**Background**

Houses and small shops on a single-phase, two-wire supply need one place where it is split into protected circuits. A panel installer wants a flush panelboard: a steel cabinet let into the wall, with a main circuit breaker, twelve branch breakers and a door. The supply is 230 V, 60 Hz, with earth and no neutral, so both wires are switched.

**Goals**

- Main rated 125 A; ten circuits of 15 A and two of 20 A. All can interrupt 10 kA.
- Carry 100 A without end in a room at 30 °C. Branches hold their rating and trip at 135 %.
- Both wires open together, even if the handle is held on. A tripped handle stands apart from ON and OFF.
- The main's handle must not rest at OFF if a contact has welded.
- The front comes off without tools. The incoming terminals then stay covered, and one branch breaker can be changed without moving the others.
- The door latches when pushed shut, needs no key, and opens at least 160°.

**Constraints**

- Front at most 460 x 920 mm. At most 130 mm deep behind the wall's surface and 10 mm in front of it, door shut.
- Mass at most 25 kg.
- Clear cable room: 70 mm straight out from each branch terminal, 90 mm beyond the incoming terminals.
- Indoors, IP30 with the door shut. Withstands 1,500 V for one minute.
- Handles bear 100 N (main) and 50 N (branch).
- Conduit entries: holes of 22.2 or 28.2 mm for six outgoing conduits, and one of 50 mm for the feeder.
- Feeder: M8 cable lugs that reach 11 mm past the bolt. Branch wires: 2 to 8 mm².
- Branch breakers follow the bolt-on pattern: 25.4 mm a pole, M5 line screws.
- 2,000 panels a year.

# The design

**What the supply and the wall demand**

With no neutral, every circuit needs two poles: 24 branch poles at 25.4 mm. The copper must carry 125 A. The wall limits the depth, and the handles, the cover over live parts and the door must share it.

I stack the depth from the back of the box. The pan's floor is at 7.5 mm, the branch breakers' backs at 26, the dead front's face at 84 and the door's ledge at 115. The main handle's tip reaches 100, so it clears the shut door by 15 mm.

**Two columns on one pair of bars**

A single column is the simplest to wire, but 24 poles take 610 mm. With a main of 172 mm and 90 mm of cable room, that makes 872 mm. A 920 mm front that laps its box by 17 mm at each end leaves 886 mm, so 14 mm remains for the earth bar and the outgoing conduits, which is too little. Two columns of six breakers take 305 mm, and the box comes to 375 x 790 x 115 mm.

Two tinned copper bars, 20 x 5 mm, run behind the inner ends of the columns. Twelve straps cross them, fed from left and right by turns, so any two neighbouring poles get both wires. At an M5 hole a bar keeps 15 x 5 = 75 mm², or 1.7 A/mm² at 125 A. A 2.5 mm bar would double that and leave three turns of thread for each screw, so I keep 5 mm.

The bars lie in moulded PBT troughs over a sheet of vulcanised fibre. Neighbouring straps have 13.4 mm between them, and the washers on the line tabs 14.4 mm. Ribs on the supports and a fin on each pole stand in that gap.

**Closing fast, opening regardless**

If the handle drove the contacts directly, a slow hand would close them slowly, and a hand on the lever could hold them shut on a fault. I put springs between the two. In the main, two springs pull a toggle past its centre and turn one BMC crossbar that carries both arms. As the contacts meet, I estimate 630 N·mm from the springs against 320 N·mm from the contact springs. A latched cradle holds the toggle's upper pivot. When it is released, a kicker on the links strikes a fixed pin and folds the toggle, wherever the handle is. The contacts part by 13 mm at their heel.

If an arm has welded, the lever's toes land on posts of the crossbar 8.5° short of OFF.

The branch pole does the same with fewer pieces: a handle, one spring, a cradle, and an arm that rocks on knife edges. Its contacts part by nearly 12 mm at their heel. A trip rod links the two poles.

**Heat as the measure of overload**

Each branch carries its current through a bimetal 1 mm thick. At its rating the strip rises some 42 K and moves 0.031 mm per kelvin at the trip rod, or 1.3 mm. The latch lets go at 2.05 mm, set at 25 °C. At 135 % the rise is 42 x 1.35² = 77 K, which gives 2.4 mm and a trip.

One strip for both ratings would be simpler. At 20 A, the 15 A strip would heat (20/15)² = 1.8 times as much and move 2.3 mm, so it would trip at its rated current. The 20 A poles therefore get a grade of lower resistance, 12.5 mm wide instead of 14.

In the main, 125 A through a strip of 16 x 0.8 mm would be 10 A/mm². The load terminal, in manganin, does the heating instead: 0.33 mΩ x 125² = 5 W. The strip is welded to it. Magnets beside the strips trip both kinds of breaker on a short circuit.

**Holding the arc**

Each main pole draws its arc into six steel plates, each branch pole into five. Branch gas leaves by a baffled duct into the side gutter. A steel runner takes the arc's foot, so the fault's current bypasses the branch bimetal. The main's case is BMC and the branch cases are phenolic; neither melts.

**A front that comes away by hand**

Trim, recess frame, door and dead front form one unit on four M6 studs, held by wing nuts. A lead earths it to the box. A PC hood over the feeder's lugs stays behind. A branch breaker is held by a heel under an insulating retainer and by two line screws, so it swings out alone.

The latch is a zinc slam latch. Its bolt reaches 3 mm past the recess wall, and the paddle draws it back by nearly 5 mm.

**Making two thousand**

- Cabinet sheet, 1.5 mm, is cut by laser or punch and bent, then spot welded. That asks for plain flanges and one thickness.
- Sheet-metal pieces needed 24 or more times a panel, at least 48,000 a year, are stamped from strip: terminals, cradles, armatures, and 240,000 splitter plates.
- BMC and phenolic are compression moulded. Walls need draft, and openings in the sides need sloping faces where the mould halves shut.
- The latch's body, bolt and paddle are die cast, bars and links cut from copper, and springs coiled.
- Screws, nuts, studs, washers and most pins and rivets are bought.

**Putting it together**

Weld the box and fit its studs. Build each branch pole from its open side, join two on a trip rod, rivet, calibrate and seal. Build the main in its base, close it, set it through two hatches and screw their covers down. Fit barrier, supports, bars and straps to the pan, then main, links and branches. Lower this interior into the box and earth it. Weld and coat the front, fit the latch, screw on the dead front, connect its earth lead and tighten the wing nuts.

**Check against the brief**

- Front: met, 410 x 825 mm. Depth: met, 111.5 mm behind the wall's surface and 7.9 mm in front, at the hinges.
- Mass: 22 kg estimated; to be weighed.
- Cable room: met, 79 mm at the branches and 104 mm beyond the feeder's hood.
- Conduits, lugs, wires and pole pattern: met. Each end has six knockouts of 22.2 and 28.2 mm and one of 50 mm. A lug has 12 mm past its bolt. A wire of 8 mm², some 4 mm thick, has a way of 5.2 x 7 mm. The M5 line screws are 25.4 mm apart.
- Door: met, 180°, latches when pushed, no key.
- Front off without tools: missed in part. It lifts off its studs by hand, but its earth lead is held by an M6 nut. The lead needs an insulated, latching plug that parts by hand, proved for the earth-fault current.
- Feeder covered, single breaker out: met. The hood reaches 40 mm past the feeder's bolts, and each breaker has its own line screws.
- Both wires together, with the handle free or held: to be tested. The crossbar and the trip rods link the poles.
- Tripped position: met. The main stands 16.6° from OFF in a swing of 36°, a branch 9.7° from OFF in a swing of 18°. If the horns of the branch's cradle faced the handle's pin at 40°, they would stop it only 5.4° from ON, which is hard to see. They face it at 55°, which leaves 8.3°, or 5.4 mm at the handle's tip. The latch resets with the handle 1.6° past OFF. The price is force: a thumb needs some 27 N to reset both poles, where 18 N would do at 40°.
- Welded contact: the handle is blocked short of OFF; its return to ON is to be tested.
- 100 A at 30 °C: not shown yet. Of an estimated 60 W at 125 A, 38 W remain. Through 0.34 m² of closed front at 8 W/m²K that would be 14 K, so the sheet would reach 44 °C. From the inside air to the sheet it would take about 14 K more, so that air would reach 58 °C. The branches hold their rating in air up to 49 °C. The trim therefore has 36 slots at each end, 36 x 2.4 mm, too narrow for the 2.5 mm wire of IP30. They open 30 cm² at the bottom and as much again 0.71 m higher. At 46 °C, 16 K above the room, the inside air is 0.058 kg/m³ lighter, which gives 0.058 x 9.81 x 0.71 = 0.4 Pa. Half of that at each end drives 0.6 x √(2 x 0.2 / 1.13) = 0.36 m/s through the slots, or 1.1 l/s, and this carries off 19 W. The front passes 38 x 16/28 = 22 W. Together that is 41 W, only 8 % more than the 38 W to be shed, and both are estimates. If the 100 A flows through a few fully loaded branches, more than 38 W may remain. That loss, and the air at the hottest breaker, must be worked out before release; above 49 °C the trim needs more slots. The slots keep clear of the middle, toward which the main blows its gas. The 10 kA test must show that no flame leaves by them.
- Trip at 135 %, the main's 125 A, 10 kA and 1,500 V: to be tested. Ten branches are of 15 A and two of 20 A, as asked.
- Handle loads: the grips see 10 MPa (main) and 13 MPa (branch); BMC bears some 80 MPa in bending. The rest of the load path is to be tested.
- IP30: to be tested. The doubtful place is the finger's slot behind the latch paddle. If a 2.5 mm wire can pass there, the paddle needs a skirt.

Some weak spots stay open. The door is plain sheet and may give from about 50 N pressed on its latch; it needs a stiffener welded to its back. The main springs' loops work at 70 to 74 % of the wire's strength, so their fatigue life must be worked out, and the endurance test must watch them. The main's screws bear on BMC without sleeves; they need steel ones, unless a creep sum shows that enough clamping force stays. The gap between branch straps relies on its ribs and fins; the shortest paths round them, through air and over surfaces, have yet to be checked against the panelboard standard.

The model below doesn't have the earth lead's plug yet. That holds up its release, as the brief asks for a front that comes off without tools.

design.py (build123d, millimetres) builds the pieces and their assembly, and ends with product, the parts list, where each made piece names the folder of its shop programs. Its other words: bodies: what moves as one, the first standing still; joins: how the copies of a body hold; joints: a tree, each at 0 in the pose drawn; stops: copies that meet at the end of a range; loops: pins that close a linkage; followers: pushed along until they touch; springs: their two ends; order: each copy with the way it comes from, and how far; show: about six seconds of the product at work; stands: false if it is held, hung or bolted down; mounted: what a wall, door or bench holds; yearly: how many are made in a year; spec: the ratings, loads, sizes and flows of such a product; tools: tool points with their payload; harnesses: wires and cables with their ends, holds and runs, cut to length. Part 1 of 5:

FILE: design.py
"""Flush panelboard, 230 V two-wire: a 125 A two-pole main and twelve two-pole bolt-on branch breakers.

It lies on its back with the door folded open and all breakers off: z points out of the wall, +y up the wall.
"""
from math import acos, atan2, copysign, cos, degrees, dist, radians, sin, tan

from build123d import *


SHEET = 1.5
DRAFT, SHUT_OFF = 0.5, 3
SIDES = (-1, 1)
UP = (Align.CENTER, Align.CENTER, Align.MIN)
DOWN = (Align.CENTER, Align.CENTER, Align.MAX)
CLEAR = {3: 3.4, 4: 4.5, 5: 5.5, 6: 6.6, 8: 9}  # clearance holes, ISO 273
WASHER = {5: (11, 1.2), 6: (14, 1.5), 8: (18, 2)}  # conical spring washers, DIN 6796: outside, thickness
NUT = {3: (5.5, 1.5), 6: (10, 5.2), 8: (13, 6.8)}  # ISO 4032, M3 ISO 4035: across flats, height
COLLAR, THIN_COLLAR = 1.3, 1.1  # height of a drawn and tapped collar, in sheet of 1.5 and of 1
CLINCH = {3: (4.2, 6.3, 1.5), 4: (5.4, 7.9, 2)}  # clinch nuts: hole, outside, height
CLINCH_HOLE, FRAME_NUT_HOLE = CLINCH[4][0], CLINCH[3][0]
STUD_D = 6  # M6 clinch studs, and their holes
M3, M4, M5 = 3, 4, 5  # tapped holes


# ---------------------------------------------------------------- plane geometry

def turned(point, angle, about=(0, 0)):
    x, y, a = point[0] - about[0], point[1] - about[1], radians(angle)
    return about[0] + x * cos(a) - y * sin(a), about[1] + x * sin(a) + y * cos(a)


def polar(start, length, angle):
    return turned((start[0] + length, start[1]), angle, start)


def heading(a, b):
    return degrees(atan2(b[1] - a[1], b[0] - a[0]))


def seen_from(origin, point):
    return point[0] - origin[0], point[1] - origin[1]


def tangent(centre, d, angle, *lengths):
    """Points so far along the line that touches a pin at that angle."""
    return [polar(polar(centre, d / 2, angle), length, angle + 90) for length in lengths]


def elbow(a, length_a, b, length_b):
    """Where a link from a meets a link from b, to the right of the line from a to b."""
    span = dist(a, b)
    return polar(a, length_a, heading(a, b) - degrees(acos((length_a**2 + span**2 - length_b**2) / (2 * length_a * span))))


def handle_on_cradle(handle_at, pin, facing, cradle_at, swing):
    """How far from OFF a handle stands when its reset pin lies on a cradle that has swung so far."""
    on_face, latched = turned(pin, swing, cradle_at), heading(handle_at, pin) - facing
    reach = dist(handle_at, on_face) * cos(radians(heading(handle_at, on_face) - facing - swing))
    return round(swing - latched + copysign(degrees(acos(reach / dist(handle_at, pin))), latched), 2)


def slot_end(height, t, lean):
    """Where a slot, so high above the pivot, stops a grip of that thickness."""
    return height * tan(radians(lean)) + t / 2 / cos(radians(lean))


# ---------------------------------------------------------------- sizes: box and front

BOX_W, BOX_L, BOX_D = 375, 790, 115
BOX_FLANGE = 15
WALL_HOLES, WALL_HOLE_D = (300, 700), 8
KNOCKOUT_D, KNOCKOUT_INNER_D = 28.2, 22.2  # concentric, for 3/4 and 1/2 inch conduit
KNOCKOUT_FIRST, KNOCKOUT_PITCH, KNOCKOUTS_A_SIDE, KNOCKOUT_Z = 58, 45, 3, 30
KNOCKOUTS = [(i * (KNOCKOUT_FIRST + k * KNOCKOUT_PITCH), KNOCKOUT_Z) for i in SIDES for k in range(KNOCKOUTS_A_SIDE)]
FEEDER_D, FEEDER_Z = 50, 49  # for 1 1/2 inch conduit
KNOCKOUT_STEP, KNOCKOUT_TIE_L, KNOCKOUT_CUT = 1, 2.5, 0.15
KNOCKOUT_TIES = {KNOCKOUT_INNER_D: (2, 2, 0), KNOCKOUT_D: (3, 1.5, 90), FEEDER_D: (3, 1.5, 90)}  # how many, how wide, and the first one's angle

TRIM_W, TRIM_L, TRIM_CORNER = 410, 825, 10
BEVEL_W, BEVEL_DROP = 17, 3.5
TRIM_VENT_L, TRIM_VENT_W = 36, 2.4  # too narrow for the 2.5 wire of IP30
TRIM_VENTS = [(i * (72 + 5.5 * k), j * 357) for j in SIDES for i in SIDES for k in range(18)]  # over the end gutters, clear of the main's gas
OPENING_W, OPENING_L, OPENING_CORNER = 248, 640, 2
RECESS_W, RECESS_L = 239, 631
FRAME_FLANGE, SIDE_FRAME_L = 18.5, 650
FRAME_LIP = 19.5
TRIM_SCREW_X, TRIM_SCREW_Y = 87, 303
TRIM_SCREWS = [(i * TRIM_SCREW_X, j * TRIM_SCREW_Y) for j in SIDES for i in SIDES]
STRIKE_L, STRIKE_W = 32, 9.4

FRONT_Z = 84  # face of the dead front
FRONT_W, FRONT_L, FRONT_FLANGE = 260, 640, 12
WINDOW_W, WINDOW_L, WINDOW_X, COLUMN_Y = 62, 306, 57, -106
MAIN_WINDOW_W, MAIN_WINDOW_L, MAIN_WINDOW_Y = 25.5, 53, 166
WING_X, WING_YS, WING_HOLE = 97.5, (-285, 270), 8
WINGS = [(i * WING_X, y) for y in WING_YS for i in SIDES]
WING_TURNS = (58, 13, -17, -42)
WING_SPAN, WING_H, WING_ROOT_T, WING_TIP_T, WING_BOSS, WING_BOSS_H = 30, 13, 4, 7, 15, 6.5

DOOR_W, DOOR_L = 246, 638
HINGE_X, HINGE_Y, HINGE_L = 126, 236, 51
HINGE_PIN, HINGE_BORE = 3, 3.2
LEAF_T, LEAF_W, KNUCKLE_L = 1.2, 17, 25
LEAF_HOLE_D, LEAF_HOLE_X, LEAF_HOLE_Y = 4.5, 10.5, 18
HINGE_NOTCH = HINGE_L + 3
HINGE_Z = BOX_D + HINGE_BORE / 2
DOOR_X, DOOR_Z = 2 * HINGE_X, HINGE_Z + HINGE_PIN / 2  # middle of the open door's inner face
CARD_W, CARD_L, CARD_T, CARD_AT = 94, 138, 0.3, (7, 180)

# Latch: x from the rod toward the door's free edge, z from the door's inner face.
LATCH_X = 80
CUP_L, CUP_W, CUP_H = 52, 32, 7
BEZEL_RIM, BEZEL_T = 3, 2
CHANNEL_W, CHANNEL_BACK, WAY_DRAFT = 19.4, -10, 1.2
ROD_BOSS_D, ROD_BOSS_TOP = 6.5, 8.5
BOLT_W, BOLT_H, BOLT_Z, BOLT_BACK, BOLT_TIP, BOLT_TRAVEL = 13.2, 7, 10, 6, 43, 5.2
BOLT_BEVEL = (BOLT_TIP - 3.7, BOLT_Z + BOLT_H), (BOLT_TIP, BOLT_Z + 0.6)
RAIL_W, RAIL_H, RAIL_BACK, RAIL_PLAY = 15.8, 3.5, -4, 0.22  # the bolt's rails at the mouth of the way
BOLT_SPRING_Y, BOLT_SPRING_Z = 3, BOLT_Z + BOLT_H / 2
ROD_D, ROD_END, ROD_KNEE, ROD_LEG, ROD_BEND, ROD_POINT = 2.5, 26, -31.5, 49.5, 5, 0.4
ROD_TIP, ROD_TIP_L, ROD_SEAT, ROD_BORE = 2.4, 14.5, 2.38, 2.6  # the ground tip is pressed into the far wall
PADDLE_EAR_Y, PADDLE_EAR_T = 9.2, 2.6
FINGER_X, FINGER_Z, FINGER_T, PADDLE_SWING = 9.5, 10.75, 3, 25

# ---------------------------------------------------------------- sizes: pan and bus

POLE_PITCH, BRANCH_ROWS = 25.4, 6
BRANCH_X, BRANCH_Z = 27, 26  # line end and back of a branch breaker
POLE_YS = [COLUMN_Y + (k - BRANCH_ROWS + 0.5) * POLE_PITCH for k in range(2 * BRANCH_ROWS)]
MAIN_Y, MAIN_Z = 172, 20  # middle and back of the main breaker

PAN_Z, PAN_FLOOR_W, PAN_W, PAN_ENDS = 7.5, 176, 256, (-305, 290)
PAN_TOP = PAN_Z + SHEET
PAN_STUD_X, PAN_STUD_YS, PAN_STUD_HOLE = 68, (-290, 275), 7
PAN_STUDS = [(i * PAN_STUD_X, y) for y in PAN_STUD_YS for i in SIDES]
PAN_SCREW_X = 119
POST_W, POST_X, POST_SCREW_Y = 26, 108, 6.5
POST_SCREWS = [(i * PAN_SCREW_X, y + j * POST_SCREW_Y) for y in WING_YS for i in SIDES for j in SIDES]
RETAINER_T, HEEL_PLAY, RETAINER_SCREW_YS = 2, 0.3, (-130, 0, 130)
RETAINER_SCREWS = [(i * PAN_SCREW_X, COLUMN_Y + y) for i in SIDES for y in RETAINER_SCREW_YS]
SADDLE_T, SADDLE_W, SADDLE_FEET, SADDLE_HOLES = 1.2, 110, 160, (138, 100)
SADDLE_L, SADDLE_TONGUE = 152, 16
SADDLE_SCREWS = [(i * SADDLE_HOLES[0] / 2, MAIN_Y + j * SADDLE_HOLES[1] / 2) for i in SIDES for j in SIDES]
FIBRE_T, MAIN_BARRIER_T, BARRIER_W, BARRIER_ENDS = 0.8, 2, 130, (-272, 85)

SUPPORT_W, SUPPORT_L, SUPPORT_FLOOR, SUPPORT_RIB_H, SUPPORT_HOLES = 124, 4 * POLE_PITCH, 3, 48, (110, 60)
SUPPORT_HOLE, SUPPORT_RIB_T = 5, 2.4
PILLAR_D, PILLAR_CORE, PILLAR_PILOT, PILOT_DEPTH = 8, 3.8, 2.8, 15
SUPPORT_Z = PAN_TOP + FIBRE_T
SUPPORT_YS = [COLUMN_Y + k * SUPPORT_L for k in (-1, 0, 1)]
SUPPORT_SCREWS = [(i * SUPPORT_HOLES[0] / 2, y + j * SUPPORT_HOLES[1] / 2) for y in SUPPORT_YS for i in SIDES for j in SIDES]
BUS_X, BUS_W, BUS_T, BUS_ENDS, BUS_BOLT_Y = 35, 20, 5, (-256, 70), 60
BUS_Z = SUPPORT_Z + SUPPORT_FLOOR
BUS_TOP = BUS_Z + BUS_T
STRAP_W, STRAP_T, STRAP_TOP, STRAP_RISER, STRAP_COLLAR, TAB_SCREW_X = 12, 2.5, 43.5, 22.75, 2.2, 12
STRAPS = [(SIDES[k % 2], y) for k, y in enumerate(POLE_YS)]  # neighbours go to different bars
LINK_W, LINK_T = 25, 4
LINK_STUDS = [(i * BUS_X, BUS_BOLT_Y) for i in SIDES]
EARTH_L, EARTH_W, EARTH_Y, EARTH_STUD_X = 190, 12, -360, 85
EARTH_PITCH, EARTH_WAY_D, EARTH_WAY_Z = 11, 5.5, 4.5
EARTH_WAYS = [EARTH_PITCH * k for k in range(-BRANCH_ROWS, BRANCH_ROWS + 1)]  # one for each branch, and a spare
EARTH_STUDS = [(i * EARTH_STUD_X, EARTH_Y) for i in SIDES]
EARTH_TOP = SHEET + EARTH_W
BOND_STUD = (0, PAN_STUD_YS[0])
FRONT_LEAD_STUD, FRONT_STUD = (-140, -325), (60, -306)  # in the box, and in the dead front under the frame's lip

# ---------------------------------------------------------------- sizes: branch pole
# x from the line end, y from the back, z across the pole from its middle.

POLE_L, POLE_FACE, POLE_FACE_L, PAD_TOP, PAD_W = 80, 57, 60, 60, 18.5
TIE_L, TIE_W, TIE_H, TIE_BEVEL, TIE_R = 38, 8.6, 9.2, 1.2, 28.3
TIE_DIP_L, TIE_DIP, TIE_HOLE = 11, 1.4, 3
TIE_PIN, TIE_PIN_Z = 2, 4
SLOT_W, GRIP_T = 13, 5.6
RATINGS = [15] * 10 + [20] * 2  # amps: the left column from below, then the right
# The pole's inside and ends
TANG_L, TANG_W, TANG_T, TIE_WALL, TIE_RIB, TIE_PIN_L, TIE_PIN_DEPTH = 7, 9.2, 4.8, 1.6, 1, 14, 16
POLE_WALL, POLE_SHOULDER, POLE_CEILING, POLE_PARTITION, POLE_STEP, LUG_SHELF = 2.2, 54, 55, 63, 68, 35
HEEL_H, HEEL_L, HEEL_NOTCH, HEEL_GRIP = 4.5, 4.5, 9, 3
POLE_W = POLE_PITCH - 0.2  # so that six breakers at their largest still meet their screws
POLE_HALF, POLE_SPLIT = POLE_W / 2, SLOT_W / 2
POLE_FLOOR, HEEL_X = POLE_HALF - POLE_WALL, POLE_L - HEEL_L
POLE_RIVETS, RIVET_SINK, RIVET_BOSS = [(4.5, 24), (35, 52), (70.5, 4.6)], 1.7, 8.2
SPIGOT_D, SPIGOT_L = 5.5, 4  # the cover sleeves each rivet across the split: 7 of creepage
RIVET_GRIP = 2 * (POLE_W - RIVET_SINK)
HANDLE_AT, HANDLE_LEAN, SHROUD_R, SHROUD_T, SHROUD_ARC, HUB_D, LEG_T = (17, 34), 9, 18.8, 2, 34, 8.5, 3.1
SHROUD_SEAT = SHROUD_R + SHROUD_T + 0.3  # the ceiling follows the shroud, so that the arc's gas keeps out of the handle's slot
HANDLE_EYE = -0.5, 16.3  # it leads toward ON, which puts 2.6 N on the contacts
PEG_D, PEG_BORE, HUB_PEG, HUB_BORE, PEG_POINT = 3.1, 3.2, 4.9, 5, 1.1  # armature and handle turn on coned pegs of base and cover
AXLE_D, AXLE_L, AXLE_BORE, AXLE_SOCKET, AXLE_BOSS = 2.5, 22, 2.6, 2.55, 5.6  # the cradle turns on a steel pin
RESET_PEG_AT, RESET_PEG_D, RESET_PEG_L, HORN_FACING = polar(HANDLE_AT, 12, 127), 2, 20, 55  # the handle's pin, and the way it pushes the cradle's horn
CRADLE_AT, CRADLE_TRIP, CRADLE_INSIDE, CRADLE_WEB = (10, 30), 16, 10.4, 27
CRADLE_RESET = -2.2  # pressed past OFF, the handle takes the cradle's nose 1.4 below the latch
BRANCH_RESET = handle_on_cradle(HANDLE_AT, RESET_PEG_AT, HORN_FACING, CRADLE_AT, CRADLE_RESET)
SLOT_ENDS = [HANDLE_AT[0] + i * slot_end(PAD_TOP - HANDLE_AT[1], GRIP_T, HANDLE_LEAN - past) for i, past in zip(SIDES, (0, BRANCH_RESET))]
CRADLE_BACK = [(43, 33), (27, 39)]  # the edge that meets the trip stop
ARM_AT, ARM_T, ARM_EAR, ARM_FORK, FORK_W, ARM_REACH, ARM_TIP_W = (17, 45.5), 1.2, 2.4, 21, 5.6, 33, 6.4
SHUT_LEAN, OPEN_LEAN = -7, 15.5  # the contacts part by 12.7, past all of the splitter plates
KICK_ENDS, KICK_GAP = (20, 24), 0.45  # posts beside the arm: they throw it off the contact when the cradle has swung 4 degrees
KNIFE, VEE, KEYHOLE_D = 60, 120, ARM_EAR + 0.6  # degrees of the arm's ears, and of the pointed roof of the keyholes that they rock in
KEYHOLE_AT = ARM_AT[0], ARM_AT[1] - KEYHOLE_D / 2 / sin(radians(VEE / 2))
ARM_EYE, ARM_EYE_D, HANDLE_EYE_D = ARM_FORK + 2.6, 1.6, 1.5  # for the spring's hooks
TIP_D, TIP_T = 5, 1.5
TAB_W, TAB_NECK, TAB_T, TAB_Y, TAB_BED, TAB_HOLE = 10, 7.6, 1.5, STRAP_TOP - BRANCH_Z, 7, 5.8
FIN_L, FIN_T, FIN_ENDS = 12, 1.8, (2, 31)
TRIP_AT, TRIP_SWING, TRIP_OVERRUN, TRIP_INSIDE = (46.5, 50.5), 2.7, 5, 16.6  # a bimetal that a fault has heated takes yoke and armature on to the overrun
STEEL_T, ARMATURE_X, ARMATURE_FOOT, ARMATURE_RAMP, LATCH_BITE = 1, 45.5, 13.5, 25, 0.6
LATCH_Y, LATCH_GRIND, NOSE_W, NOSE_LAND, LATCH_WINDOW_W, LATCH_WINDOW_H = CRADLE_WEB + STEEL_T, 0.05, 4, 2.5, 5.2, 3.6
RAMP_AT = turned(turned((ARMATURE_X + LATCH_BITE, LATCH_Y), CRADLE_TRIP, CRADLE_AT), 0.1 - TRIP_SWING, TRIP_AT)  # where the tripped cradle's nose lies on the armature
RETURN_L, ARMATURE_STOP_Y = 5, 20
RETURN_AT = Pos(RAMP_AT) * Rot(0, 0, ARMATURE_RAMP) * Pos(STEEL_T, 2.4)  # the return spring stands along this x, on the back of the ramp
BIMETAL_X, BIMETAL_T, BIMETAL_ENDS = 52, 1, (10.5, 54.5)
BIMETAL_WS = {15: 14, 20: 12.5}  # in the high-activity grades P675R and P350R: 3.2 and 1.9 milliohm, so that both ratings lose 0.75 W and rise 42 K
BIMETAL_BACK = BIMETAL_X + BIMETAL_T
TRIP_ROD, TRIP_ROD_BORE, TRIP_ROD_L, TRIP_FLANGE_D, TRIP_FLANGE_T = 2.5, 2.6, POLE_W + 2 * POLE_FLOOR + 1, 12, 1.1
TRIP_ROD_AT = BIMETAL_BACK + 0.8 + TRIP_ROD / 2, ARMATURE_FOOT  # with the gap as it is calibrated at 25 C
SIDE_RECESS, SIDE_RECESS_DEPTH, SIDE_RECESS_AT = (16.8, 14), 0.7, turned(TRIP_ROD_AT, TRIP_OVERRUN / 2, TRIP_AT)
YOKE_T, YOKE_ENDS, YOKE_MOUTH, YOKE_PIP_Y, YOKE_PIP_D, YOKE_PIP = 1.2, (17.5, 35.5), 7, 30, 3, 0.5
YOKE_BACK, PIGTAIL_L = BIMETAL_BACK + YOKE_PIP + YOKE_T, 39.5
SPLITTER_X, SPLITTER_PITCH, SPLITTERS, SPLITTER_ENDS, SPLITTER_NOTCH, SPLITTER_BRIDGE = 12.4, 2.4, 5, (4.2, 17), 11, 3
SPLITTER_XS, SPLITTER_W = [SPLITTER_X + SPLITTER_PITCH * k for k in range(SPLITTERS)], 2 * POLE_FLOOR - 0.3
DUCT_ENDS, DUCT_TOP, DUCT_ROOF_T, DUCT_BAFFLES = (30, POLE_PARTITION), 8.2, 1.6, {-1: (35, 57), 1: (46,)}  # in base and cover, by turns
HORN_X, HORN_Y, HORN_W = SPLITTER_XS[-1] + SPLITTER_PITCH, DUCT_TOP - 0.7, 8  # the arc runner's knee, and its width
LOAD_Y, LOAD_W, LOAD_T, RISER_X, RISER_W, JOGGLE_Y, JOGGLE_DROP = 19, 7, 1, 61, 12, 50.5, 4.6
LOAD_SET = 1.5  # degrees by which the terminal's free head leans the bimetal away from the trip rod
ANCHOR_Y, ANCHOR_SEAT, ANCHOR_HEAD = 25.7, 65, 6.2  # the screw that clamps terminal and runner to the case
TRIMMER_Y, TRIMMER_SEAT = 39.5, 65.5  # the pole's calibration screw
SEAL_W, SEAL_T, SEAL_ENDS = 15, 0.3, (35.3, 49)
LUG_X, LUG_L, LUG_W, LUG_ENDS, LUG_MOUTH, WIRE_WAY = 72, 10, 11, (16.5, 32.5), 8, 5.2

# ---------------------------------------------------------------- sizes: main breaker
# y toward the line end, z from its back; points are (y, z).

ESCUTCHEON_W, ESCUTCHEON_L, ESCUTCHEON_TOP, MAIN_SLOT_W = 21.5, 51, 64, 15
SLOT_STEP_L, SLOT_STEP = 3.5, 0.5  # at the slot's OFF end
MAIN_GRIP_W, MAIN_GRIP_T, MAIN_GRIP_R, MAIN_SHROUD_W, MAIN_SHROUD_ARC = 14, 9, 50, 18.2, 49.5
# The case and its inside
MAIN_W, MAIN_L, MAIN_H, MAIN_SPLIT, MAIN_WALL = 105, 172, 60, 38, 3
BAY_L, BAY_W, MIDDLE_BAY_W = 120, 29, 35
TERMINAL_Y, TERMINAL_TOP, TERMINAL_HOLE, TERMINAL_CORE_X, FOOT_H = 75, 24, 8.4, 10.5, 8  # an M8 lug for 60 mm2 reaches 11 past its bolt, and has 12
MAIN_STRAP_W, MAIN_STRAP_T, MAIN_STRAP_Z, MAIN_STRAP_TOE, MAIN_RISER, MAIN_STRAP_SCREW = 18, 3, 7, 24, 54, 39.5
STRAP_SCREWS, STRAP_SINK = [(i * BUS_X, j * MAIN_STRAP_SCREW) for i in SIDES for j in SIDES], 3.5
MAIN_FIXINGS = [(0, j * TERMINAL_Y) for j in SIDES]
COVER_SCREW_X, COVER_SCREW_Y, COVER_SEAT = 13.5, 56, 42
COVER_SCREWS = [(i * COVER_SCREW_X, j * COVER_SCREW_Y) for i in SIDES for j in SIDES]
PIN, PIN_SEAT, PIN_HOLE, PLATE_T, EYE_D = 3, 2.98, 3.1, 2, 7.5
FRAME_Z, FRAME_INSIDE, FRAME_ENDS, FRAME_SCREWS, FRAME_SINK = 5, 23, (-47, 25), [(0, -28), (0, 18)], 2.6
LEVER_AT, LEVER_LEAN, LEVER_R, LEVER_WEB, MAIN_SHROUD_R, MAIN_SPRING_X = (0, 30), 18, 24, (-6, 10), 30.5, 7.2
LEVER_INSIDE, HANDLE_PEG, HOOK_HOLE, HOOK_HOLE_PITCH = FRAME_INSIDE + 2 * SHEET + 0.6, 3.8, 2, 5.2
HOOK_LEAD = 4  # the springs hang so far toward ON, as closing takes more force than opening
LEVER_BORE, SHOULDER_D, SHOULDER_L, RIVET_HEAD, RIVET_UPSET = 4.1, 4, 2.6, (6, 1), (4.4, 0.3)  # the lever's rivets; heads: across and high
WELDED_LEAN, BLOCK_H, BLOCK_ENDS, BLOCK_XS, BLOCK_BITE = 9.5, 14, (-4, 1.5), (13.5, 16.8), 2.4  # posts on the crossbar that bar the lever while the arms are down
RESET_AT, RESET_FACING = (15, 47), 170  # the lever's pin, and the way it pushes the cradle's head
RESET_PIN = turned(seen_from(LEVER_AT, RESET_AT), -LEVER_LEAN)
MAIN_CRADLE_AT, MAIN_CRADLE_TRIP, CRADLE_FACE = (14.5, 24.5), 16, 11.7  # one face of its head meets reset pin and stop pin, so far apart
MAIN_CRADLE_RESET = 2  # pressed past OFF, the handle takes the cradle's tail 1.6 below the hook
MAIN_RESET = handle_on_cradle(LEVER_AT, RESET_AT, RESET_FACING, MAIN_CRADLE_AT, MAIN_CRADLE_RESET)
STOP_PIN_AT = turned(polar(RESET_AT, CRADLE_FACE, RESET_FACING + 90), -MAIN_CRADLE_TRIP, MAIN_CRADLE_AT)
MAIN_LATCH_AT, MAIN_LATCH_T, MAIN_LATCH_REST, MAIN_LATCH_FOOT = (-37.2, 19), 6, -2, 12  # it is wider than the cradle's tail can wander
HOOK_Z, HOOK_ENDS, TAIL_ENDS, FLANK_L = 25, (-32.6, -30.8), (-32, -25.5), 9
TAIL_R, HOOK_TIP = dist(MAIN_CRADLE_AT, (TAIL_ENDS[0], HOOK_Z)), (HOOK_ENDS[1], HOOK_Z)
MAIN_LATCH_SWING = round(heading(MAIN_LATCH_AT, elbow(MAIN_CRADLE_AT, TAIL_R, MAIN_LATCH_AT, dist(MAIN_LATCH_AT, HOOK_TIP))) - heading(MAIN_LATCH_AT, HOOK_TIP), 1)
LATCH_STOP_AT = turned((MAIN_LATCH_AT[0] - (EYE_D + PIN) / 2, MAIN_LATCH_FOOT), MAIN_LATCH_REST, MAIN_LATCH_AT)
TRIP_BAR_AT, TRIP_BAR_SWING, TRIP_BAR_D, PADDLE_T = (-45, MAIN_SPLIT), 16, 6, 3
RESET_SPRING_Z, RESET_SPRING_ENDS, RESET_POCKET, RESET_POCKET_DEPTH = 44.5, (-46.5, -32), 4.2, 2.5
ADJUSTER_Z, PADDLE_FACE = 47, TRIP_BAR_AT[0] + PADDLE_T / 2
HATCH_W, HATCH_L, HATCH_Y, HATCH_LEDGE = 26, 23, -33.5, 2  # over each pole's calibration screws
LID_W, LID_L, LID_T, LID_Z = 30.4, 41, 2.5, MAIN_H - MAIN_WALL  # the calibration covers
LID_HOLES, LID_BOSS, LID_PILOT, LID_SCREW_L = [(i * 12, i * 17) for i in SIDES], 6.4, 2.4, 13
LID_SCREWS = [(i * BUS_X + x, HATCH_Y + y) for i in SIDES for x, y in LID_HOLES]
MAIN_BIMETAL_W, MAIN_BIMETAL_T, MAIN_YOKE_INSIDE, MAGNET_ENDS = 16, 0.8, 21, (11.5, 20.5)
CLAPPER_AT, CLAPPER_SWING, CLAPPER_FACE, CLAPPER_INSIDE = (-50.5, 31), 12, -46.5, 17.6
CLAPPER_SPRING_X, CLAPPER_SPRING_Z, CLAPPER_SPRING_L = (MAIN_YOKE_INSIDE + PLATE_T) / 2, 23, 6
ADJUSTER_XS, ADJUSTER_TIP, ADJUSTER_L = (0, (CLAPPER_INSIDE + SHEET) / 2), -52.5, 12  # one for the bimetal, one for the armature
TRIP_LEG_X, TRIP_FINGER_L, TRIP_FINGER_TOP = -15.3, 8, 0.55
BUTTON_AT, BUTTON_D, BUTTON_HEAD, BUTTON_STEM, BUTTON_TRAVEL = (11, -37.5), 8, 4, 4, 2
BUTTON_SEAT, BUTTON_BOSS, CLIP_GROOVE, CLIP_T = 47, 44.5, 3.2, 0.6
FRAME_PIN_L, CLAPPER_PIN_L, RESET_PIN_L, SHORT_PIN_L = FRAME_INSIDE + 2 * SHEET, MAIN_YOKE_INSIDE + 2 * SHEET, 30, 6
KNEE_PIN_L, KNEE_GROOVE_D, KNEE_GROOVE_W, PIN_POINT = 20, 2, 1.5, 0.3
SPACER_D, (SPACER_L, LATCH_SPACER_L) = 5, [(FRAME_INSIDE - t) / 2 - 0.2 for t in (PLATE_T, MAIN_LATCH_T)]
# The springs' line passes 4 to the ON side of the lever's pivot when shut, 1 to 2 when the contacts just touch, and 2 to 5 to the OFF side when open or tripped.
# So they hold the handle at ON with 520 N mm, bring it back there if a contact has welded, and throw it to the middle after a trip.
TOGGLE_AT, UPPER_LINK, LOWER_LINK, TOGGLE_SHUT = (2.5, 42.5), 14.5, 12.5, 5
KICKER_H, KICKER_ENDS = 10.6, (1.5, 9.4)  # the edge of the upper links that strikes the stop pin
CROSSBAR_AT, CROSSBAR_D, JOURNAL_D, CRANK, BLADE_LIFT = (-14, 17), 10, 10.3, 21.5, 19
WIPE = 3  # the crossbar turns on so far after the contacts have met; play in the pins takes a quarter of it
ARM_GIVE = 12  # a heavy fault blows an arm 6.5 off its contact, and the breaker has tripped before it falls back
KNEE_SHUT = polar(TOGGLE_AT, UPPER_LINK, TOGGLE_SHUT - 90)
CRANK_AT = turned(elbow(CROSSBAR_AT, CRANK, KNEE_SHUT, LOWER_LINK), WIPE + BLADE_LIFT, CROSSBAR_AT)
KNEE = elbow(TOGGLE_AT, UPPER_LINK, CRANK_AT, LOWER_LINK)
CRANK_PIN, CRANK_W, HOOD_W = turned(seen_from(CROSSBAR_AT, CRANK_AT), -BLADE_LIFT), 12, 13
BLADE_T, BLADE_H, BLADE_BORE, BLADE_SPRING_Y, BLADE_SPRING_L = 5, 10, 3.1, 10, 13.5
SHUNT_D, SHUNT_L, SHUNT_Y, SHUNT_REACH, SHUNT_CROWN = 5.8, 89, -36, 22, 51
CONTACT_Y, CONTACT_W, CONTACT_L, CONTACT_T = 30, 6, 8, 2
CONTACT_Z = MAIN_STRAP_Z + MAIN_STRAP_T
BLADE_TIP = seen_from(CROSSBAR_AT, (CONTACT_Y, CONTACT_Z + 2 * CONTACT_T))
ARC_Y, ARC_Z, ARC_W, ARC_L, ARC_TAB, ARC_PITCH, ARC_PLATES = 38, 15, 24.8, 24, 10, 4.5, 6
ARC_ZS = [ARC_Z + ARC_PITCH * k for k in range(ARC_PLATES)]
RUNNER_W, RUNNER_ENDS = 14, (CONTACT_Y + CONTACT_L / 2 + 0.2, ARC_Y + ARC_L / 2 - 0.5)
BAFFLE_Y, BAFFLE_Z, BAFFLE_H, BAFFLE_HOLE, BAFFLE_PITCH, VENT_PITCH = 14, 28, 32, 3.5, 6.8, 5.5
SHIELD_T, SHIELD_WALL, SHIELD_END, SHIELD_DEPTH, SHIELD_WELL, CABLE_ARCH, CABLE_Z = 2.2, 1.8, 115, 42, 12, 16, 31
SHIELD_SCREW_X, SHIELD_SEAT = 10.5, MAIN_SPLIT + SHIELD_T
SHIELD_SCREWS = [(i * SHIELD_SCREW_X, TERMINAL_Y) for i in SIDES]
SHIELD_TOP, TAPPING_SINK, TAPPING_HOLE, TAPPING_PILOT = MAIN_H + 1.2, 7.6, 4.2, 3

# ---------------------------------------------------------------- sizes: springs
# Outside, wire, free length (inside the hooks, if it pulls) and active coils

BOLT_COIL = 5.4, 0.5, 21, 10
MAIN_COIL = 7.8, 1.3, 21.8, 10  # two pull 145 N as the contacts meet: 630 N mm on the toggle, against 320 from the contact springs
CONTACT_COIL = 6, 1.1, 15.5, 7  # 10.5 N on the contact
RESET_COIL = 4, 0.3, 19, 7
CLAPPER_COIL = 4, 0.3, 9.5, 5  # two hold the armature back to about ten times the rated current
BUTTON_COIL = 5.4, 0.4, 14, 5
BRANCH_COIL = 4.8, 0.8, 19.1, 16
RETURN_COIL = 3.4, 0.3, 9.6, 6  # 2 N: with the latch's own lean 20 N mm, against 11 to 16 of friction, so the bite comes back as the bimetal cools


# ---------------------------------------------------------------- sketches and features that pieces share

def outline(*corners):
    """A polygon; a corner (x, y, r) is rounded."""
    with BuildSketch() as sketch:
        Polygon(*[c[:2] for c in corners], align=None)
        for x, y, r in (c for c in corners if len(c) == 3):
            fillet(sketch.vertices().sort_by_distance((x, y, 0))[0], r)
    return sketch.sketch


def rect(x0, x1, y0, y1, r=0):
    with BuildSketch() as sketch:
        with Locations(((x0 + x1) / 2, (y0 + y1) / 2)):
            Rectangle(abs(x1 - x0), abs(y1 - y0))
        if r:
            fillet(sketch.vertices(), r)
    return sketch.sketch


def patch(wide, long, at=(0, 0), r=0):
    return rect(at[0] - wide / 2, at[0] + wide / 2, at[1] - long / 2, at[1] + long / 2, r)


def discs(d, *places):
    with BuildSketch() as sketch:
        with Locations(*places):
            Circle(d / 2)
    return sketch.sketch


def arch(inner, outer, half_angle, at=(0, 0)):
    """Part of a ring, astride the y axis."""
    with BuildSketch() as sketch:
        Circle(outer)
        Circle(inner, mode=Mode.SUBTRACT)
        Polygon((0, 0), *[polar((0, 0), 2 * outer, 90 + k * half_angle) for k in (-1, 0, 1)], align=None, mode=Mode.INTERSECT)
    return sketch.sketch.moved(Location(at))


def strip(t, *line, radius=1):
    """The section of sheet that is bent along a middle line, with an inside radius of so many thicknesses."""
    ways = [heading(a, b) for a, b in zip(line, line[1:])]
    left, right = [], []
    for point, before, after in zip(line, ways[:1] + ways, ways + ways[-1:]):
        bend = (after - before + 180) % 360 - 180
        for edge, side in ((left, 1), (right, -1)):
            corner = polar(point, t / 2 / cos(radians(bend / 2)), before + bend / 2 + 90 * side)
            edge.append((*corner, t * (radius if bend * side > 0 else radius + 1)) if bend else corner)
    return outline(*right, *left[::-1])


def prism(sketch, start, end, plane=Plane.XY):
    """A sketch on a plane, extruded between two offsets from it."""
    with BuildPart() as part:
        with BuildSketch(plane.offset(start)):
            add(sketch)
        extrude(amount=end - start)
    return part.part


def across(sketch, width, plane=Plane.XY):
    return prism(sketch, -width / 2, width / 2, plane)


def drafted(sketch, start, end, draft=DRAFT, plane=Plane.XY):
    """As prism, true to size at the start and narrowing toward the end."""
    with BuildPart() as part:
        extrude(sketch, amount=abs(end - start), taper=draft)
    shape = part.part if end > start else part.part.mirror(Plane.XY)
    return shape.moved(plane.offset(start).location)


def dished(sketch, start, end, draft, r=0.5):
    """As drafted, with rounded edges at the end: a cored pocket, or a rib."""
    with BuildPart() as part:
        add(drafted(sketch, start, end, draft))
        fillet(part.edges().group_by(Axis.Z)[-1 if end > start else 0], r)
    return part.part


def round_roots(builder, r):
    """Fillets all that stands on the floor of the part being built."""
    floor = builder.faces().filter_by(Plane.XY).sort_by(Axis.Z)[1]
    fillet([edge for root in floor.inner_wires() for edge in root.edges()], r)


def collar(d, face, back):
    """A thrust collar on the x axis, coned on both sides so that it leaves the mould."""
    lean = 0.2 if back > face else -0.2
    with BuildPart() as part:
        with BuildSketch():
            Polygon((face - lean, 0), (face, d / 2), (back, d / 2), (back + lean, 0), align=None)
        revolve(axis=Axis.X)
    return part.part


def channel_web(t, inside, start, end, plane):
    """The web and both bends of a U that stands on the plane's x axis; its cheeks begin 2 t up."""
    with BuildSketch() as section:
        add(rect(-inside / 2 - t, inside / 2 + t, 0, 6 * t, 2 * t))
        add(rect(-inside / 2, inside / 2, t, 6 * t, t), mode=Mode.SUBTRACT)
        add(rect(-inside, inside, 0, 2 * t), mode=Mode.INTERSECT)
    return prism(section.sketch, start, end, plane)


# ---------------------------------------------------------------- box

def make_box():
    x, back, front, lip = (BOX_W - SHEET) / 2, SHEET / 2, BOX_D - SHEET / 2, BOX_W / 2 - BOX_FLANGE
    with BuildPart() as box:
        with BuildSketch(Plane.XZ):
            add(strip(SHEET, (-lip, front), (-x, front), (-x, back), (x, back), (x, front), (lip, front)))
        extrude(amount=BOX_L / 2, both=True)
        with BuildSketch():
            with GridLocations(*WALL_HOLES, 2, 2):
                Circle(WALL_HOLE_D / 2)
            add(discs(STUD_D, *PAN_STUDS, *EARTH_STUDS, FRONT_LEAD_STUD))
        extrude(amount=SHEET, mode=Mode.SUBTRACT)
    return box.part


KNOCKOUT_RIMS = [*[(place, d) for place in KNOCKOUTS for d in (KNOCKOUT_D, KNOCKOUT_INNER_D)], ((0, FEEDER_Z), FEEDER_D)]


def knockout_ties():
    """A small slug twists out about its two ties. A ring or the feeder's slug has three, so it can't hinge, and stays until one is broken."""
    ties = []
    for place, d in KNOCKOUT_RIMS:
        count, wide, first = KNOCKOUT_TIES[d]
        ties += [Pos(place) * turn * patch(KNOCKOUT_TIE_L, wide) for turn in PolarLocations(d / 2, count, first).local_locations]
    return ties


def knockouts():
    """What is pressed inward: a ring round each small slug, and the feeder's slug."""
    with BuildSketch() as sketch:
        with Locations(*KNOCKOUTS):
            Circle(KNOCKOUT_D / 2)
            Circle(KNOCKOUT_INNER_D / 2, mode=Mode.SUBTRACT)
        with Locations((0, FEEDER_Z)):
            Circle(FEEDER_D / 2)
        add(knockout_ties(), mode=Mode.SUBTRACT)
    return sketch.sketch


def knockout_cuts():
    """Each rim is cut right through, but for its ties."""
    with BuildSketch() as sketch:
        add([discs(d, place) - discs(d - 2 * KNOCKOUT_CUT, place) for place, d in KNOCKOUT_RIMS])
        add(knockout_ties(), mode=Mode.SUBTRACT)
    return sketch.sketch


def make_end_wall():
    """Outer face on y = 0. Three flanges lie inside the box, the fourth is level with its front."""
    half, mid, bend = BOX_W / 2 - SHEET, SHEET / 2, 2 * SHEET
    with BuildPart() as wall:
        with BuildSketch(Plane.XZ):
            add(rect(bend - half, half - bend, SHEET + bend, BOX_D - bend))
        extrude(amount=-SHEET)
        sides = strip(SHEET, (mid - half, BOX_FLANGE), (mid - half, mid), (half - mid, mid), (half - mid, BOX_FLANGE))
        add(prism(sides, SHEET + bend + 1, BOX_D - bend - 1))
        for z, reach in ((SHEET + mid, half - bend - 1), (BOX_D - mid, BOX_W / 2 - BOX_FLANGE - 0.5)):
            with BuildSketch(Plane.YZ):
                add(strip(SHEET, (BOX_FLANGE, z), (mid, z), (mid, BOX_D / 2)))
            extrude(amount=reach, both=True)
        add(prism(knockouts(), 0, -KNOCKOUT_STEP, Plane.XZ), mode=Mode.SUBTRACT)
        add(prism(knockouts(), -SHEET, -SHEET - KNOCKOUT_STEP, Plane.XZ))
        add(prism(knockout_cuts(), 0, -2 * SHEET, Plane.XZ), mode=Mode.SUBTRACT)
    return wall.part


def make_earth_bar():
    with BuildPart() as bar:
        Box(EARTH_L, EARTH_W, EARTH_W, align=UP)
        add(across(discs(EARTH_WAY_D, *[(x, EARTH_WAY_Z) for x in EARTH_WAYS]), EARTH_W, Plane.XZ), mode=Mode.SUBTRACT)
        add(prism(discs(M5, *[(x, 0) for x in EARTH_WAYS]), EARTH_WAY_Z, EARTH_W), mode=Mode.SUBTRACT)
        with GridLocations(2 * EARTH_STUD_X, 0, 2, 1):
            Hole(CLEAR[6] / 2)
    return bar.part


# ---------------------------------------------------------------- trim, recess frame, dead front and door

def trim_bevel(z):
    """What lies between the trim's rim and a flat at z."""
    with BuildPart() as bevel:
        with BuildSketch(Plane.XY.offset(z - BEVEL_DROP)):
            RectangleRounded(TRIM_W, TRIM_L, TRIM_CORNER)
        with BuildSketch(Plane.XY.offset(z)):
            RectangleRounded(TRIM_W - 2 * BEVEL_W, TRIM_L - 2 * BEVEL_W, 3)
        loft(ruled=True)
    return bevel.part


def make_trim():
    """The back of its flat lies on z = 0; the rim is bevelled toward the wall."""
    with BuildPart() as trim:
        add(prism(patch(TRIM_W, TRIM_L, r=TRIM_CORNER), -BEVEL_DROP, SHEET - BEVEL_DROP))
        add(trim_bevel(SHEET))
        add(trim_bevel(0), mode=Mode.SUBTRACT)
        with BuildSketch():
            RectangleRounded(OPENING_W, OPENING_L, OPENING_CORNER)
            with Locations(*[(HINGE_X, j * HINGE_Y) for j in SIDES]):
                Rectangle(HINGE_BORE + 2 * LEAF_T + 1, HINGE_NOTCH)
            with Locations(*TRIM_VENTS):
                SlotOverall(TRIM_VENT_L, TRIM_VENT_W, rotation=90)
        extrude(amount=SHEET, mode=Mode.SUBTRACT)
    return trim.part


def side_frame():
    """An angle behind the trim: x = 0 is the recess's wall, z = 0 the ledge that the door shuts on."""
    mid = SHEET / 2
    return across(strip(SHEET, (FRAME_FLANGE, -mid), (mid, -mid), (mid, FRONT_Z - BOX_D + 0.3)), SIDE_FRAME_L, Plane.XZ)


def make_hinge_frame():
    with BuildPart() as frame:
        add(side_frame())
        with GridLocations(0, 2 * HINGE_Y, 1, 2):
            Box(2 * FRAME_FLANGE, HINGE_NOTCH, 4.5, align=DOWN, mode=Mode.SUBTRACT)
    return frame.part


def make_strike_frame():
    with BuildPart() as frame:
        add(side_frame())
        with BuildSketch(Plane.YZ):
            with Locations((0, -BOLT_SPRING_Z)):
                SlotOverall(STRIKE_L, STRIKE_W)
        extrude(amount=SHEET, mode=Mode.SUBTRACT)
    return frame.part


def make_end_frame():
    mid = SHEET / 2
    lip = FRONT_Z - BOX_D + mid
    with BuildPart() as frame:
        with BuildSketch(Plane.YZ):
            add(strip(SHEET, (FRAME_FLANGE, -mid), (mid, -mid), (mid, lip), (-FRAME_LIP, lip)))
        extrude(amount=RECESS_W / 2 - 0.5, both=True)
        with Locations(*[(i * TRIM_SCREW_X, TRIM_SCREW_Y - RECESS_L / 2) for i in SIDES]):
            Hole(CLEAR[5] / 2)
    return frame.part


def make_dead_front():
    """Its face lies on z = 0."""
    x, mid = (FRONT_W - SHEET) / 2, SHEET / 2
    with BuildPart() as front:
        with BuildSketch(Plane.XZ):
            add(strip(SHEET, (-x, -FRONT_FLANGE), (-x, -mid), (x, -mid), (x, -FRONT_FLANGE)))
        extrude(amount=FRONT_L / 2, both=True)
        with BuildSketch():
            with Locations(*[(i * WINDOW_X, COLUMN_Y) for i in SIDES]):
                Rectangle(WINDOW_W, WINDOW_L)
            with Locations((0, MAIN_WINDOW_Y)):
                Rectangle(MAIN_WINDOW_W, MAIN_WINDOW_L)
            add(discs(WING_HOLE, *WINGS))
            add(discs(CLINCH_HOLE, *TRIM_SCREWS))
            add(discs(STUD_D, FRONT_STUD))
        extrude(amount=-SHEET, mode=Mode.SUBTRACT)
    return front.part


def make_door():
    """Its inner face lies on z = 0."""
    with BuildPart() as door:
        with BuildSketch():
            RectangleRounded(DOOR_W, DOOR_L, 1.5)
            with Locations((LATCH_X, 0)):
                Rectangle(CUP_L + 0.4, CUP_W + 0.4, mode=Mode.SUBTRACT)
        extrude(amount=-SHEET)
    return door.part


def make_directory():
    with BuildPart() as card:
        Box(CARD_W, CARD_L, CARD_T, align=UP)
    return card.part


def hinge_leaf(bore, side, knuckles):
    """A leaf along +x, above (side 1) or below the pin, curled round it over each stretch in knuckles."""
    inner, outer = bore / 2, bore / 2 + LEAF_T
    with BuildSketch() as curl:
        Circle(outer)
        Circle(inner, mode=Mode.SUBTRACT)
        add(outline((0, 0), (0, side * 2 * outer), polar((0, 0), 2 * outer, side * 20)), mode=Mode.SUBTRACT)
        add(rect(0, LEAF_W, side * inner, side * outer))
    with BuildPart() as leaf:
        add(across(rect(outer + 0.6, LEAF_W, side * inner, side * outer), HINGE_L, Plane.XZ))
        for start, end in knuckles:
            add(prism(curl.sketch, start, end, Plane.XZ))
        with Locations(*[(LEAF_HOLE_X, j * LEAF_HOLE_Y) for j in SIDES]):
            Hole(LEAF_HOLE_D / 2)  # for plug welds
    return leaf.part


def make_door_leaf():
    return hinge_leaf(HINGE_PIN, 1, [(-KNUCKLE_L / 2, KNUCKLE_L / 2)])


def make_trim_leaf():
    return hinge_leaf(HINGE_BORE, -1, [(j * (KNUCKLE_L / 2 + 0.3), j * HINGE_L / 2) for j in SIDES])


def make_hinge_pin():
    with BuildPart() as pin:
        Cylinder(HINGE_PIN / 2, HINGE_L)
    return pin.part

# ---------------------------------------------------------------- slam latch

def latch_wells():
    """The hollows behind the paddle: finger well, paddle well, the hood's cores, and the slot for the paddle's finger."""
    end, face, wall = CUP_L / 2, -SHEET - BEZEL_T, CHANNEL_BACK - 1.6
    return [dished(rect(3.5 - end, 6, -12, 12, 2), face, 5.2, 2),
            dished(rect(6 - end, end - 2.5, -8.4, 8.4, 1), face, 8.1, 2),
            dished(rect(6 - end, wall, -10.6, 10.6, 1), 4, BOLT_Z, 3),
            *[dished(rect(wall - 5, wall - 0.3, j * 3.8, j * 10, 1.5), BOLT_Z - 1, BOLT_Z + 3, 4) for j in SIDES],
            drafted(rect(2, FINGER_X + FINGER_T / 2 + 0.1, -2.8, 2.8, 0.5), 8, BOLT_Z + 0.5, 2)]


def latch_body_casting():
    end, face, top = CUP_L / 2, -SHEET - BEZEL_T, BOLT_Z + BOLT_H
    with BuildSketch() as shelf:  # with a boss over the rod
        add([rect(-end, end, -SHEET, CUP_H), discs(ROD_BOSS_D, (0, ROD_BOSS_TOP - ROD_BOSS_D / 2))])
        fillet(shelf.vertices().filter_by_position(Axis.X, -ROD_BOSS_D, ROD_BOSS_D), 0.8)
    with BuildPart() as body:
        add(drafted(rect(CHANNEL_BACK - 8, end, -CUP_W / 2, CUP_W / 2), -SHEET, top, 1.5))
        add(across(shelf.sketch, CUP_W, Plane.XZ), mode=Mode.INTERSECT)
        add(drafted(rect(CHANNEL_BACK - 1, end - 0.3, -CHANNEL_W / 2, CHANNEL_W / 2), CUP_H, top, 1.5))
        roots = body.edges().filter_by_position(Axis.Z, CUP_H - 0.1, ROD_BOSS_TOP + 0.1)
        fillet([edge for edge in roots if abs(abs(edge.center().Y) - CHANNEL_W / 2) < 0.1], 0.5)
        add(drafted(patch(CUP_L + 2 * BEZEL_RIM, CUP_W + 2 * BEZEL_RIM, r=3), -SHEET, face, 6))
        add(drafted(patch(CUP_L + 0.1, CUP_W + 0.1), -SHEET, 0, 1.5))  # this lies in the door's cut-out
        round_roots(body, 0.3)
        for z, x, wide in ((-SHEET, -end, CUP_W), (12.5, 5 - end, 24.5), (top, CHANNEL_BACK - 1.5, CHANNEL_W - 1)):
            with BuildSketch(Plane.XY.offset(z)):  # hood over the finger well
                add(rect(x, CHANNEL_BACK, -wide / 2, wide / 2))
        loft(ruled=True)
        add(bolt_way(2), mode=Mode.SUBTRACT)
        add(drafted(rect(end - 8.5, end - 0.6, 0.3 - CHANNEL_W / 2, CHANNEL_W / 2 - 0.3), top, top + 2, 3))  # bridge
        for z, size in ((11.5, 0.8), (top, 6)):
            with BuildSketch(Plane.XY.offset(z)):  # three-sided dimple
                with Locations((CHANNEL_BACK - 4.8, 0)):
                    RegularPolygon(size, 3, rotation=180)
        loft(ruled=True, mode=Mode.SUBTRACT)
        add([dished(rect(8, end - 2, j * 10.2, j * 14.2, 1), CUP_H, -1, 2) for j in SIDES], mode=Mode.SUBTRACT)
        add(drafted(discs(3, *[(16, j * 14.2) for j in SIDES]), -SHEET, CUP_H, 1.5))  # bosses for the ejectors
        add([bolt_way(), rail_grooves(), *latch_wells()], mode=Mode.SUBTRACT)
        add(spring_pegs(CHANNEL_BACK, 1))
        back = body.faces().filter_by(Plane.YZ).sort_by_distance((CHANNEL_BACK, 0, BOLT_SPRING_Z))[0]
        fillet([root.edge() for root in back.inner_wires()], 0.4)
    return body.part


def drilled_for_rod(casting, far):
    with BuildPart() as part:
        add(casting)
        for j, d in zip(SIDES, (ROD_BORE, far)):
            add(prism(discs(d, (0, ROD_D / 2)), 0, -j * CUP_W / 2, Plane.XZ), mode=Mode.SUBTRACT)
    return part.part


def make_latch_body():
    return drilled_for_rod(latch_body_casting(), ROD_SEAT)


def rail_grooves():
    mouth = patch(RAIL_W + 0.7, RAIL_H + 2 * RAIL_PLAY, (0, BOLT_SPRING_Z))
    return drafted(mouth, CUP_L / 2, CHANNEL_BACK, WAY_DRAFT, Plane.YZ)


def bolt_way(headroom=0.5):
    half, floor, roof = BOLT_W / 2 + 0.3, BOLT_Z - 0.6, BOLT_Z + BOLT_H + headroom
    mouth = outline((-half, floor, 1.3), (half, floor, 1.3), (half, roof), (-half, roof))
    with BuildPart() as room:
        add(drafted(mouth, CUP_L / 2, CHANNEL_BACK, WAY_DRAFT, Plane.YZ))
        fillet(room.edges().group_by(Axis.X)[0].sort_by(Axis.Z)[:-1], 0.35)
    return room.part


def spring_pegs(x, way, root=0.0):
    """Two pegs inside the bolt's springs; those of body and bolt meet at the end of its travel."""
    long = (BOLT_BACK - CHANNEL_BACK - BOLT_TRAVEL) / 2 + root
    return drafted(discs(3.6, *[(j * BOLT_SPRING_Y, BOLT_SPRING_Z) for j in SIDES]), x, x + way * long, 3, Plane.YZ)


def make_latch_bolt():
    """Its greased rails run in the body's grooves, and reach back beside the springs: 30 of guide for 14 of overhang."""
    top = BOLT_Z + BOLT_H
    half = [(BOLT_BACK, BOLT_W / 2 - 0.7), (CUP_L / 2, BOLT_W / 2), (BOLT_TIP, BOLT_W / 2, 2)]  # its tail follows the draft of the way
    plan = outline(*[(p[0], -p[1], *p[2:]) for p in half], *half[::-1])
    with BuildPart() as bolt:
        add(drafted(patch(RAIL_W, RAIL_H, (0, BOLT_SPRING_Z)), CUP_L / 2 - 0.6, RAIL_BACK, WAY_DRAFT, Plane.YZ))
        add(prism(rect(CHANNEL_BACK, BOLT_BACK + 0.3, 0.7 - BOLT_W / 2, BOLT_W / 2 - 0.7), 0, top), mode=Mode.SUBTRACT)
        for z, draft in ((BOLT_Z, 8), (top, 1.5)):
            add(drafted(plan, BOLT_SPRING_Z, z, draft))
        with BuildSketch(Plane.XZ):  # the bevel that strikes the ledge
            Polygon(*BOLT_BEVEL, (BOLT_TIP, top), align=None)
        extrude(amount=BOLT_W, both=True, mode=Mode.SUBTRACT)
        add(dished(rect(FINGER_X - FINGER_T / 2, 25, -4, 4, 1), BOLT_Z, top - 1.2, 1.5), mode=Mode.SUBTRACT)
        add(dished(rect(28, 36.5, -4, 4, 1), top, top - 3, 5), mode=Mode.SUBTRACT)
        add(spring_pegs(BOLT_BACK + 0.3, -1, 0.2))
    return bolt.part


def paddle_casting():
    half = FINGER_T / 2
    plan = outline((-14, -11.4, 2), (3.5, -11.4, 1), (3.5, -7.6, 0.5), (22, -7.6, 1), (22, 7.6, 1), (3.5, 7.6, 0.5), (3.5, 11.4, 1), (-14, 11.4, 2))
    with BuildPart() as paddle:
        add(drafted(plan, -SHEET, -SHEET - BEZEL_T, 3))
        add([drafted(patch(5.6, PADDLE_EAR_T, (0, j * PADDLE_EAR_Y)), -SHEET, ROD_D + 1.2, 1.5) for j in SIDES])
        add(drafted(patch(FINGER_T + 0.2, 4.2, (FINGER_X, 0)), -SHEET, FINGER_Z))
        round_roots(paddle, 0.4)
        add(across(discs(2 * half - 0.04, (FINGER_X, FINGER_Z)), 3.9, Plane.XZ))
    return paddle.part


def make_latch_paddle():
    return drilled_for_rod(paddle_casting(), ROD_BORE)


def make_latch_rod():
    """It lies on the door's inner face, keeps the latch in its cut-out and is the paddle's pivot."""
    with BuildPart() as rod:
        with BuildLine():
            FilletPolyline((0, ROD_END), (0, ROD_KNEE), (-ROD_LEG, ROD_KNEE), radius=ROD_BEND)
        with BuildSketch(Plane.XZ.offset(-ROD_END)):
            Circle(ROD_D / 2)
        sweep()
        chamfer(rod.edges().group_by(Axis.Y)[-1], ROD_POINT)
        revolve(rect(ROD_TIP / 2, ROD_D, ROD_END - ROD_TIP_L, ROD_END), Axis.Y, mode=Mode.SUBTRACT)
    return rod.part


def coil(sizes, fitted):
    outer, wire = sizes[:2]
    with BuildPart() as spring:
        Cylinder(outer / 2, fitted, align=UP)
        Hole(outer / 2 - wire)
    return spring.part


def make_bolt_spring():
    return coil(BOLT_COIL, BOLT_BACK - CHANNEL_BACK)


# ---------------------------------------------------------------- pan and bus

def make_mounting_pan():
    """A hat section: the floor carries bus and main, the shoulders the branches' heels. Its back lies on z = 0."""
    x, floor, shoulder = (PAN_FLOOR_W + SHEET) / 2, SHEET / 2, BRANCH_Z - PAN_Z - SHEET / 2
    section = strip(SHEET, (-PAN_W / 2, shoulder), (-x, shoulder), (-x, floor), (x, floor), (x, shoulder), (PAN_W / 2, shoulder))
    with BuildPart() as pan:
        add(prism(section, -PAN_ENDS[1], -PAN_ENDS[0], Plane.XZ))
        for z, places in ((floor, SUPPORT_SCREWS + SADDLE_SCREWS), (shoulder, POST_SCREWS + RETAINER_SCREWS)):
            add(prism(discs(M4 + SHEET, *places), z, z - SHEET / 2 - COLLAR))
            with Locations(*places):
                Hole(M4 / 2)
        with Locations(*PAN_STUDS):
            Hole(PAN_STUD_HOLE / 2)
        with Locations(BOND_STUD):
            Hole(STUD_D / 2)
    return pan.part


def make_front_bracket():
    """A Z on the pan's shoulder, with the wing nut's stud at x = 0."""
    x, foot, top = POST_X + SHEET / 2 - WING_X, SHEET / 2, FRONT_Z - BRANCH_Z - 1.5 * SHEET
    with BuildPart() as bracket:
        with BuildSketch(Plane.XZ):
            add(strip(SHEET, (PAN_W / 2 - WING_X, foot), (x, foot), (x, top), (-10, top)))
        extrude(amount=POST_W / 2, both=True)
        Hole(STUD_D / 2)
        with Locations(*[(PAN_SCREW_X - WING_X, j * POST_SCREW_Y) for j in SIDES]):
            Hole(CLEAR[4] / 2)
    return bracket.part
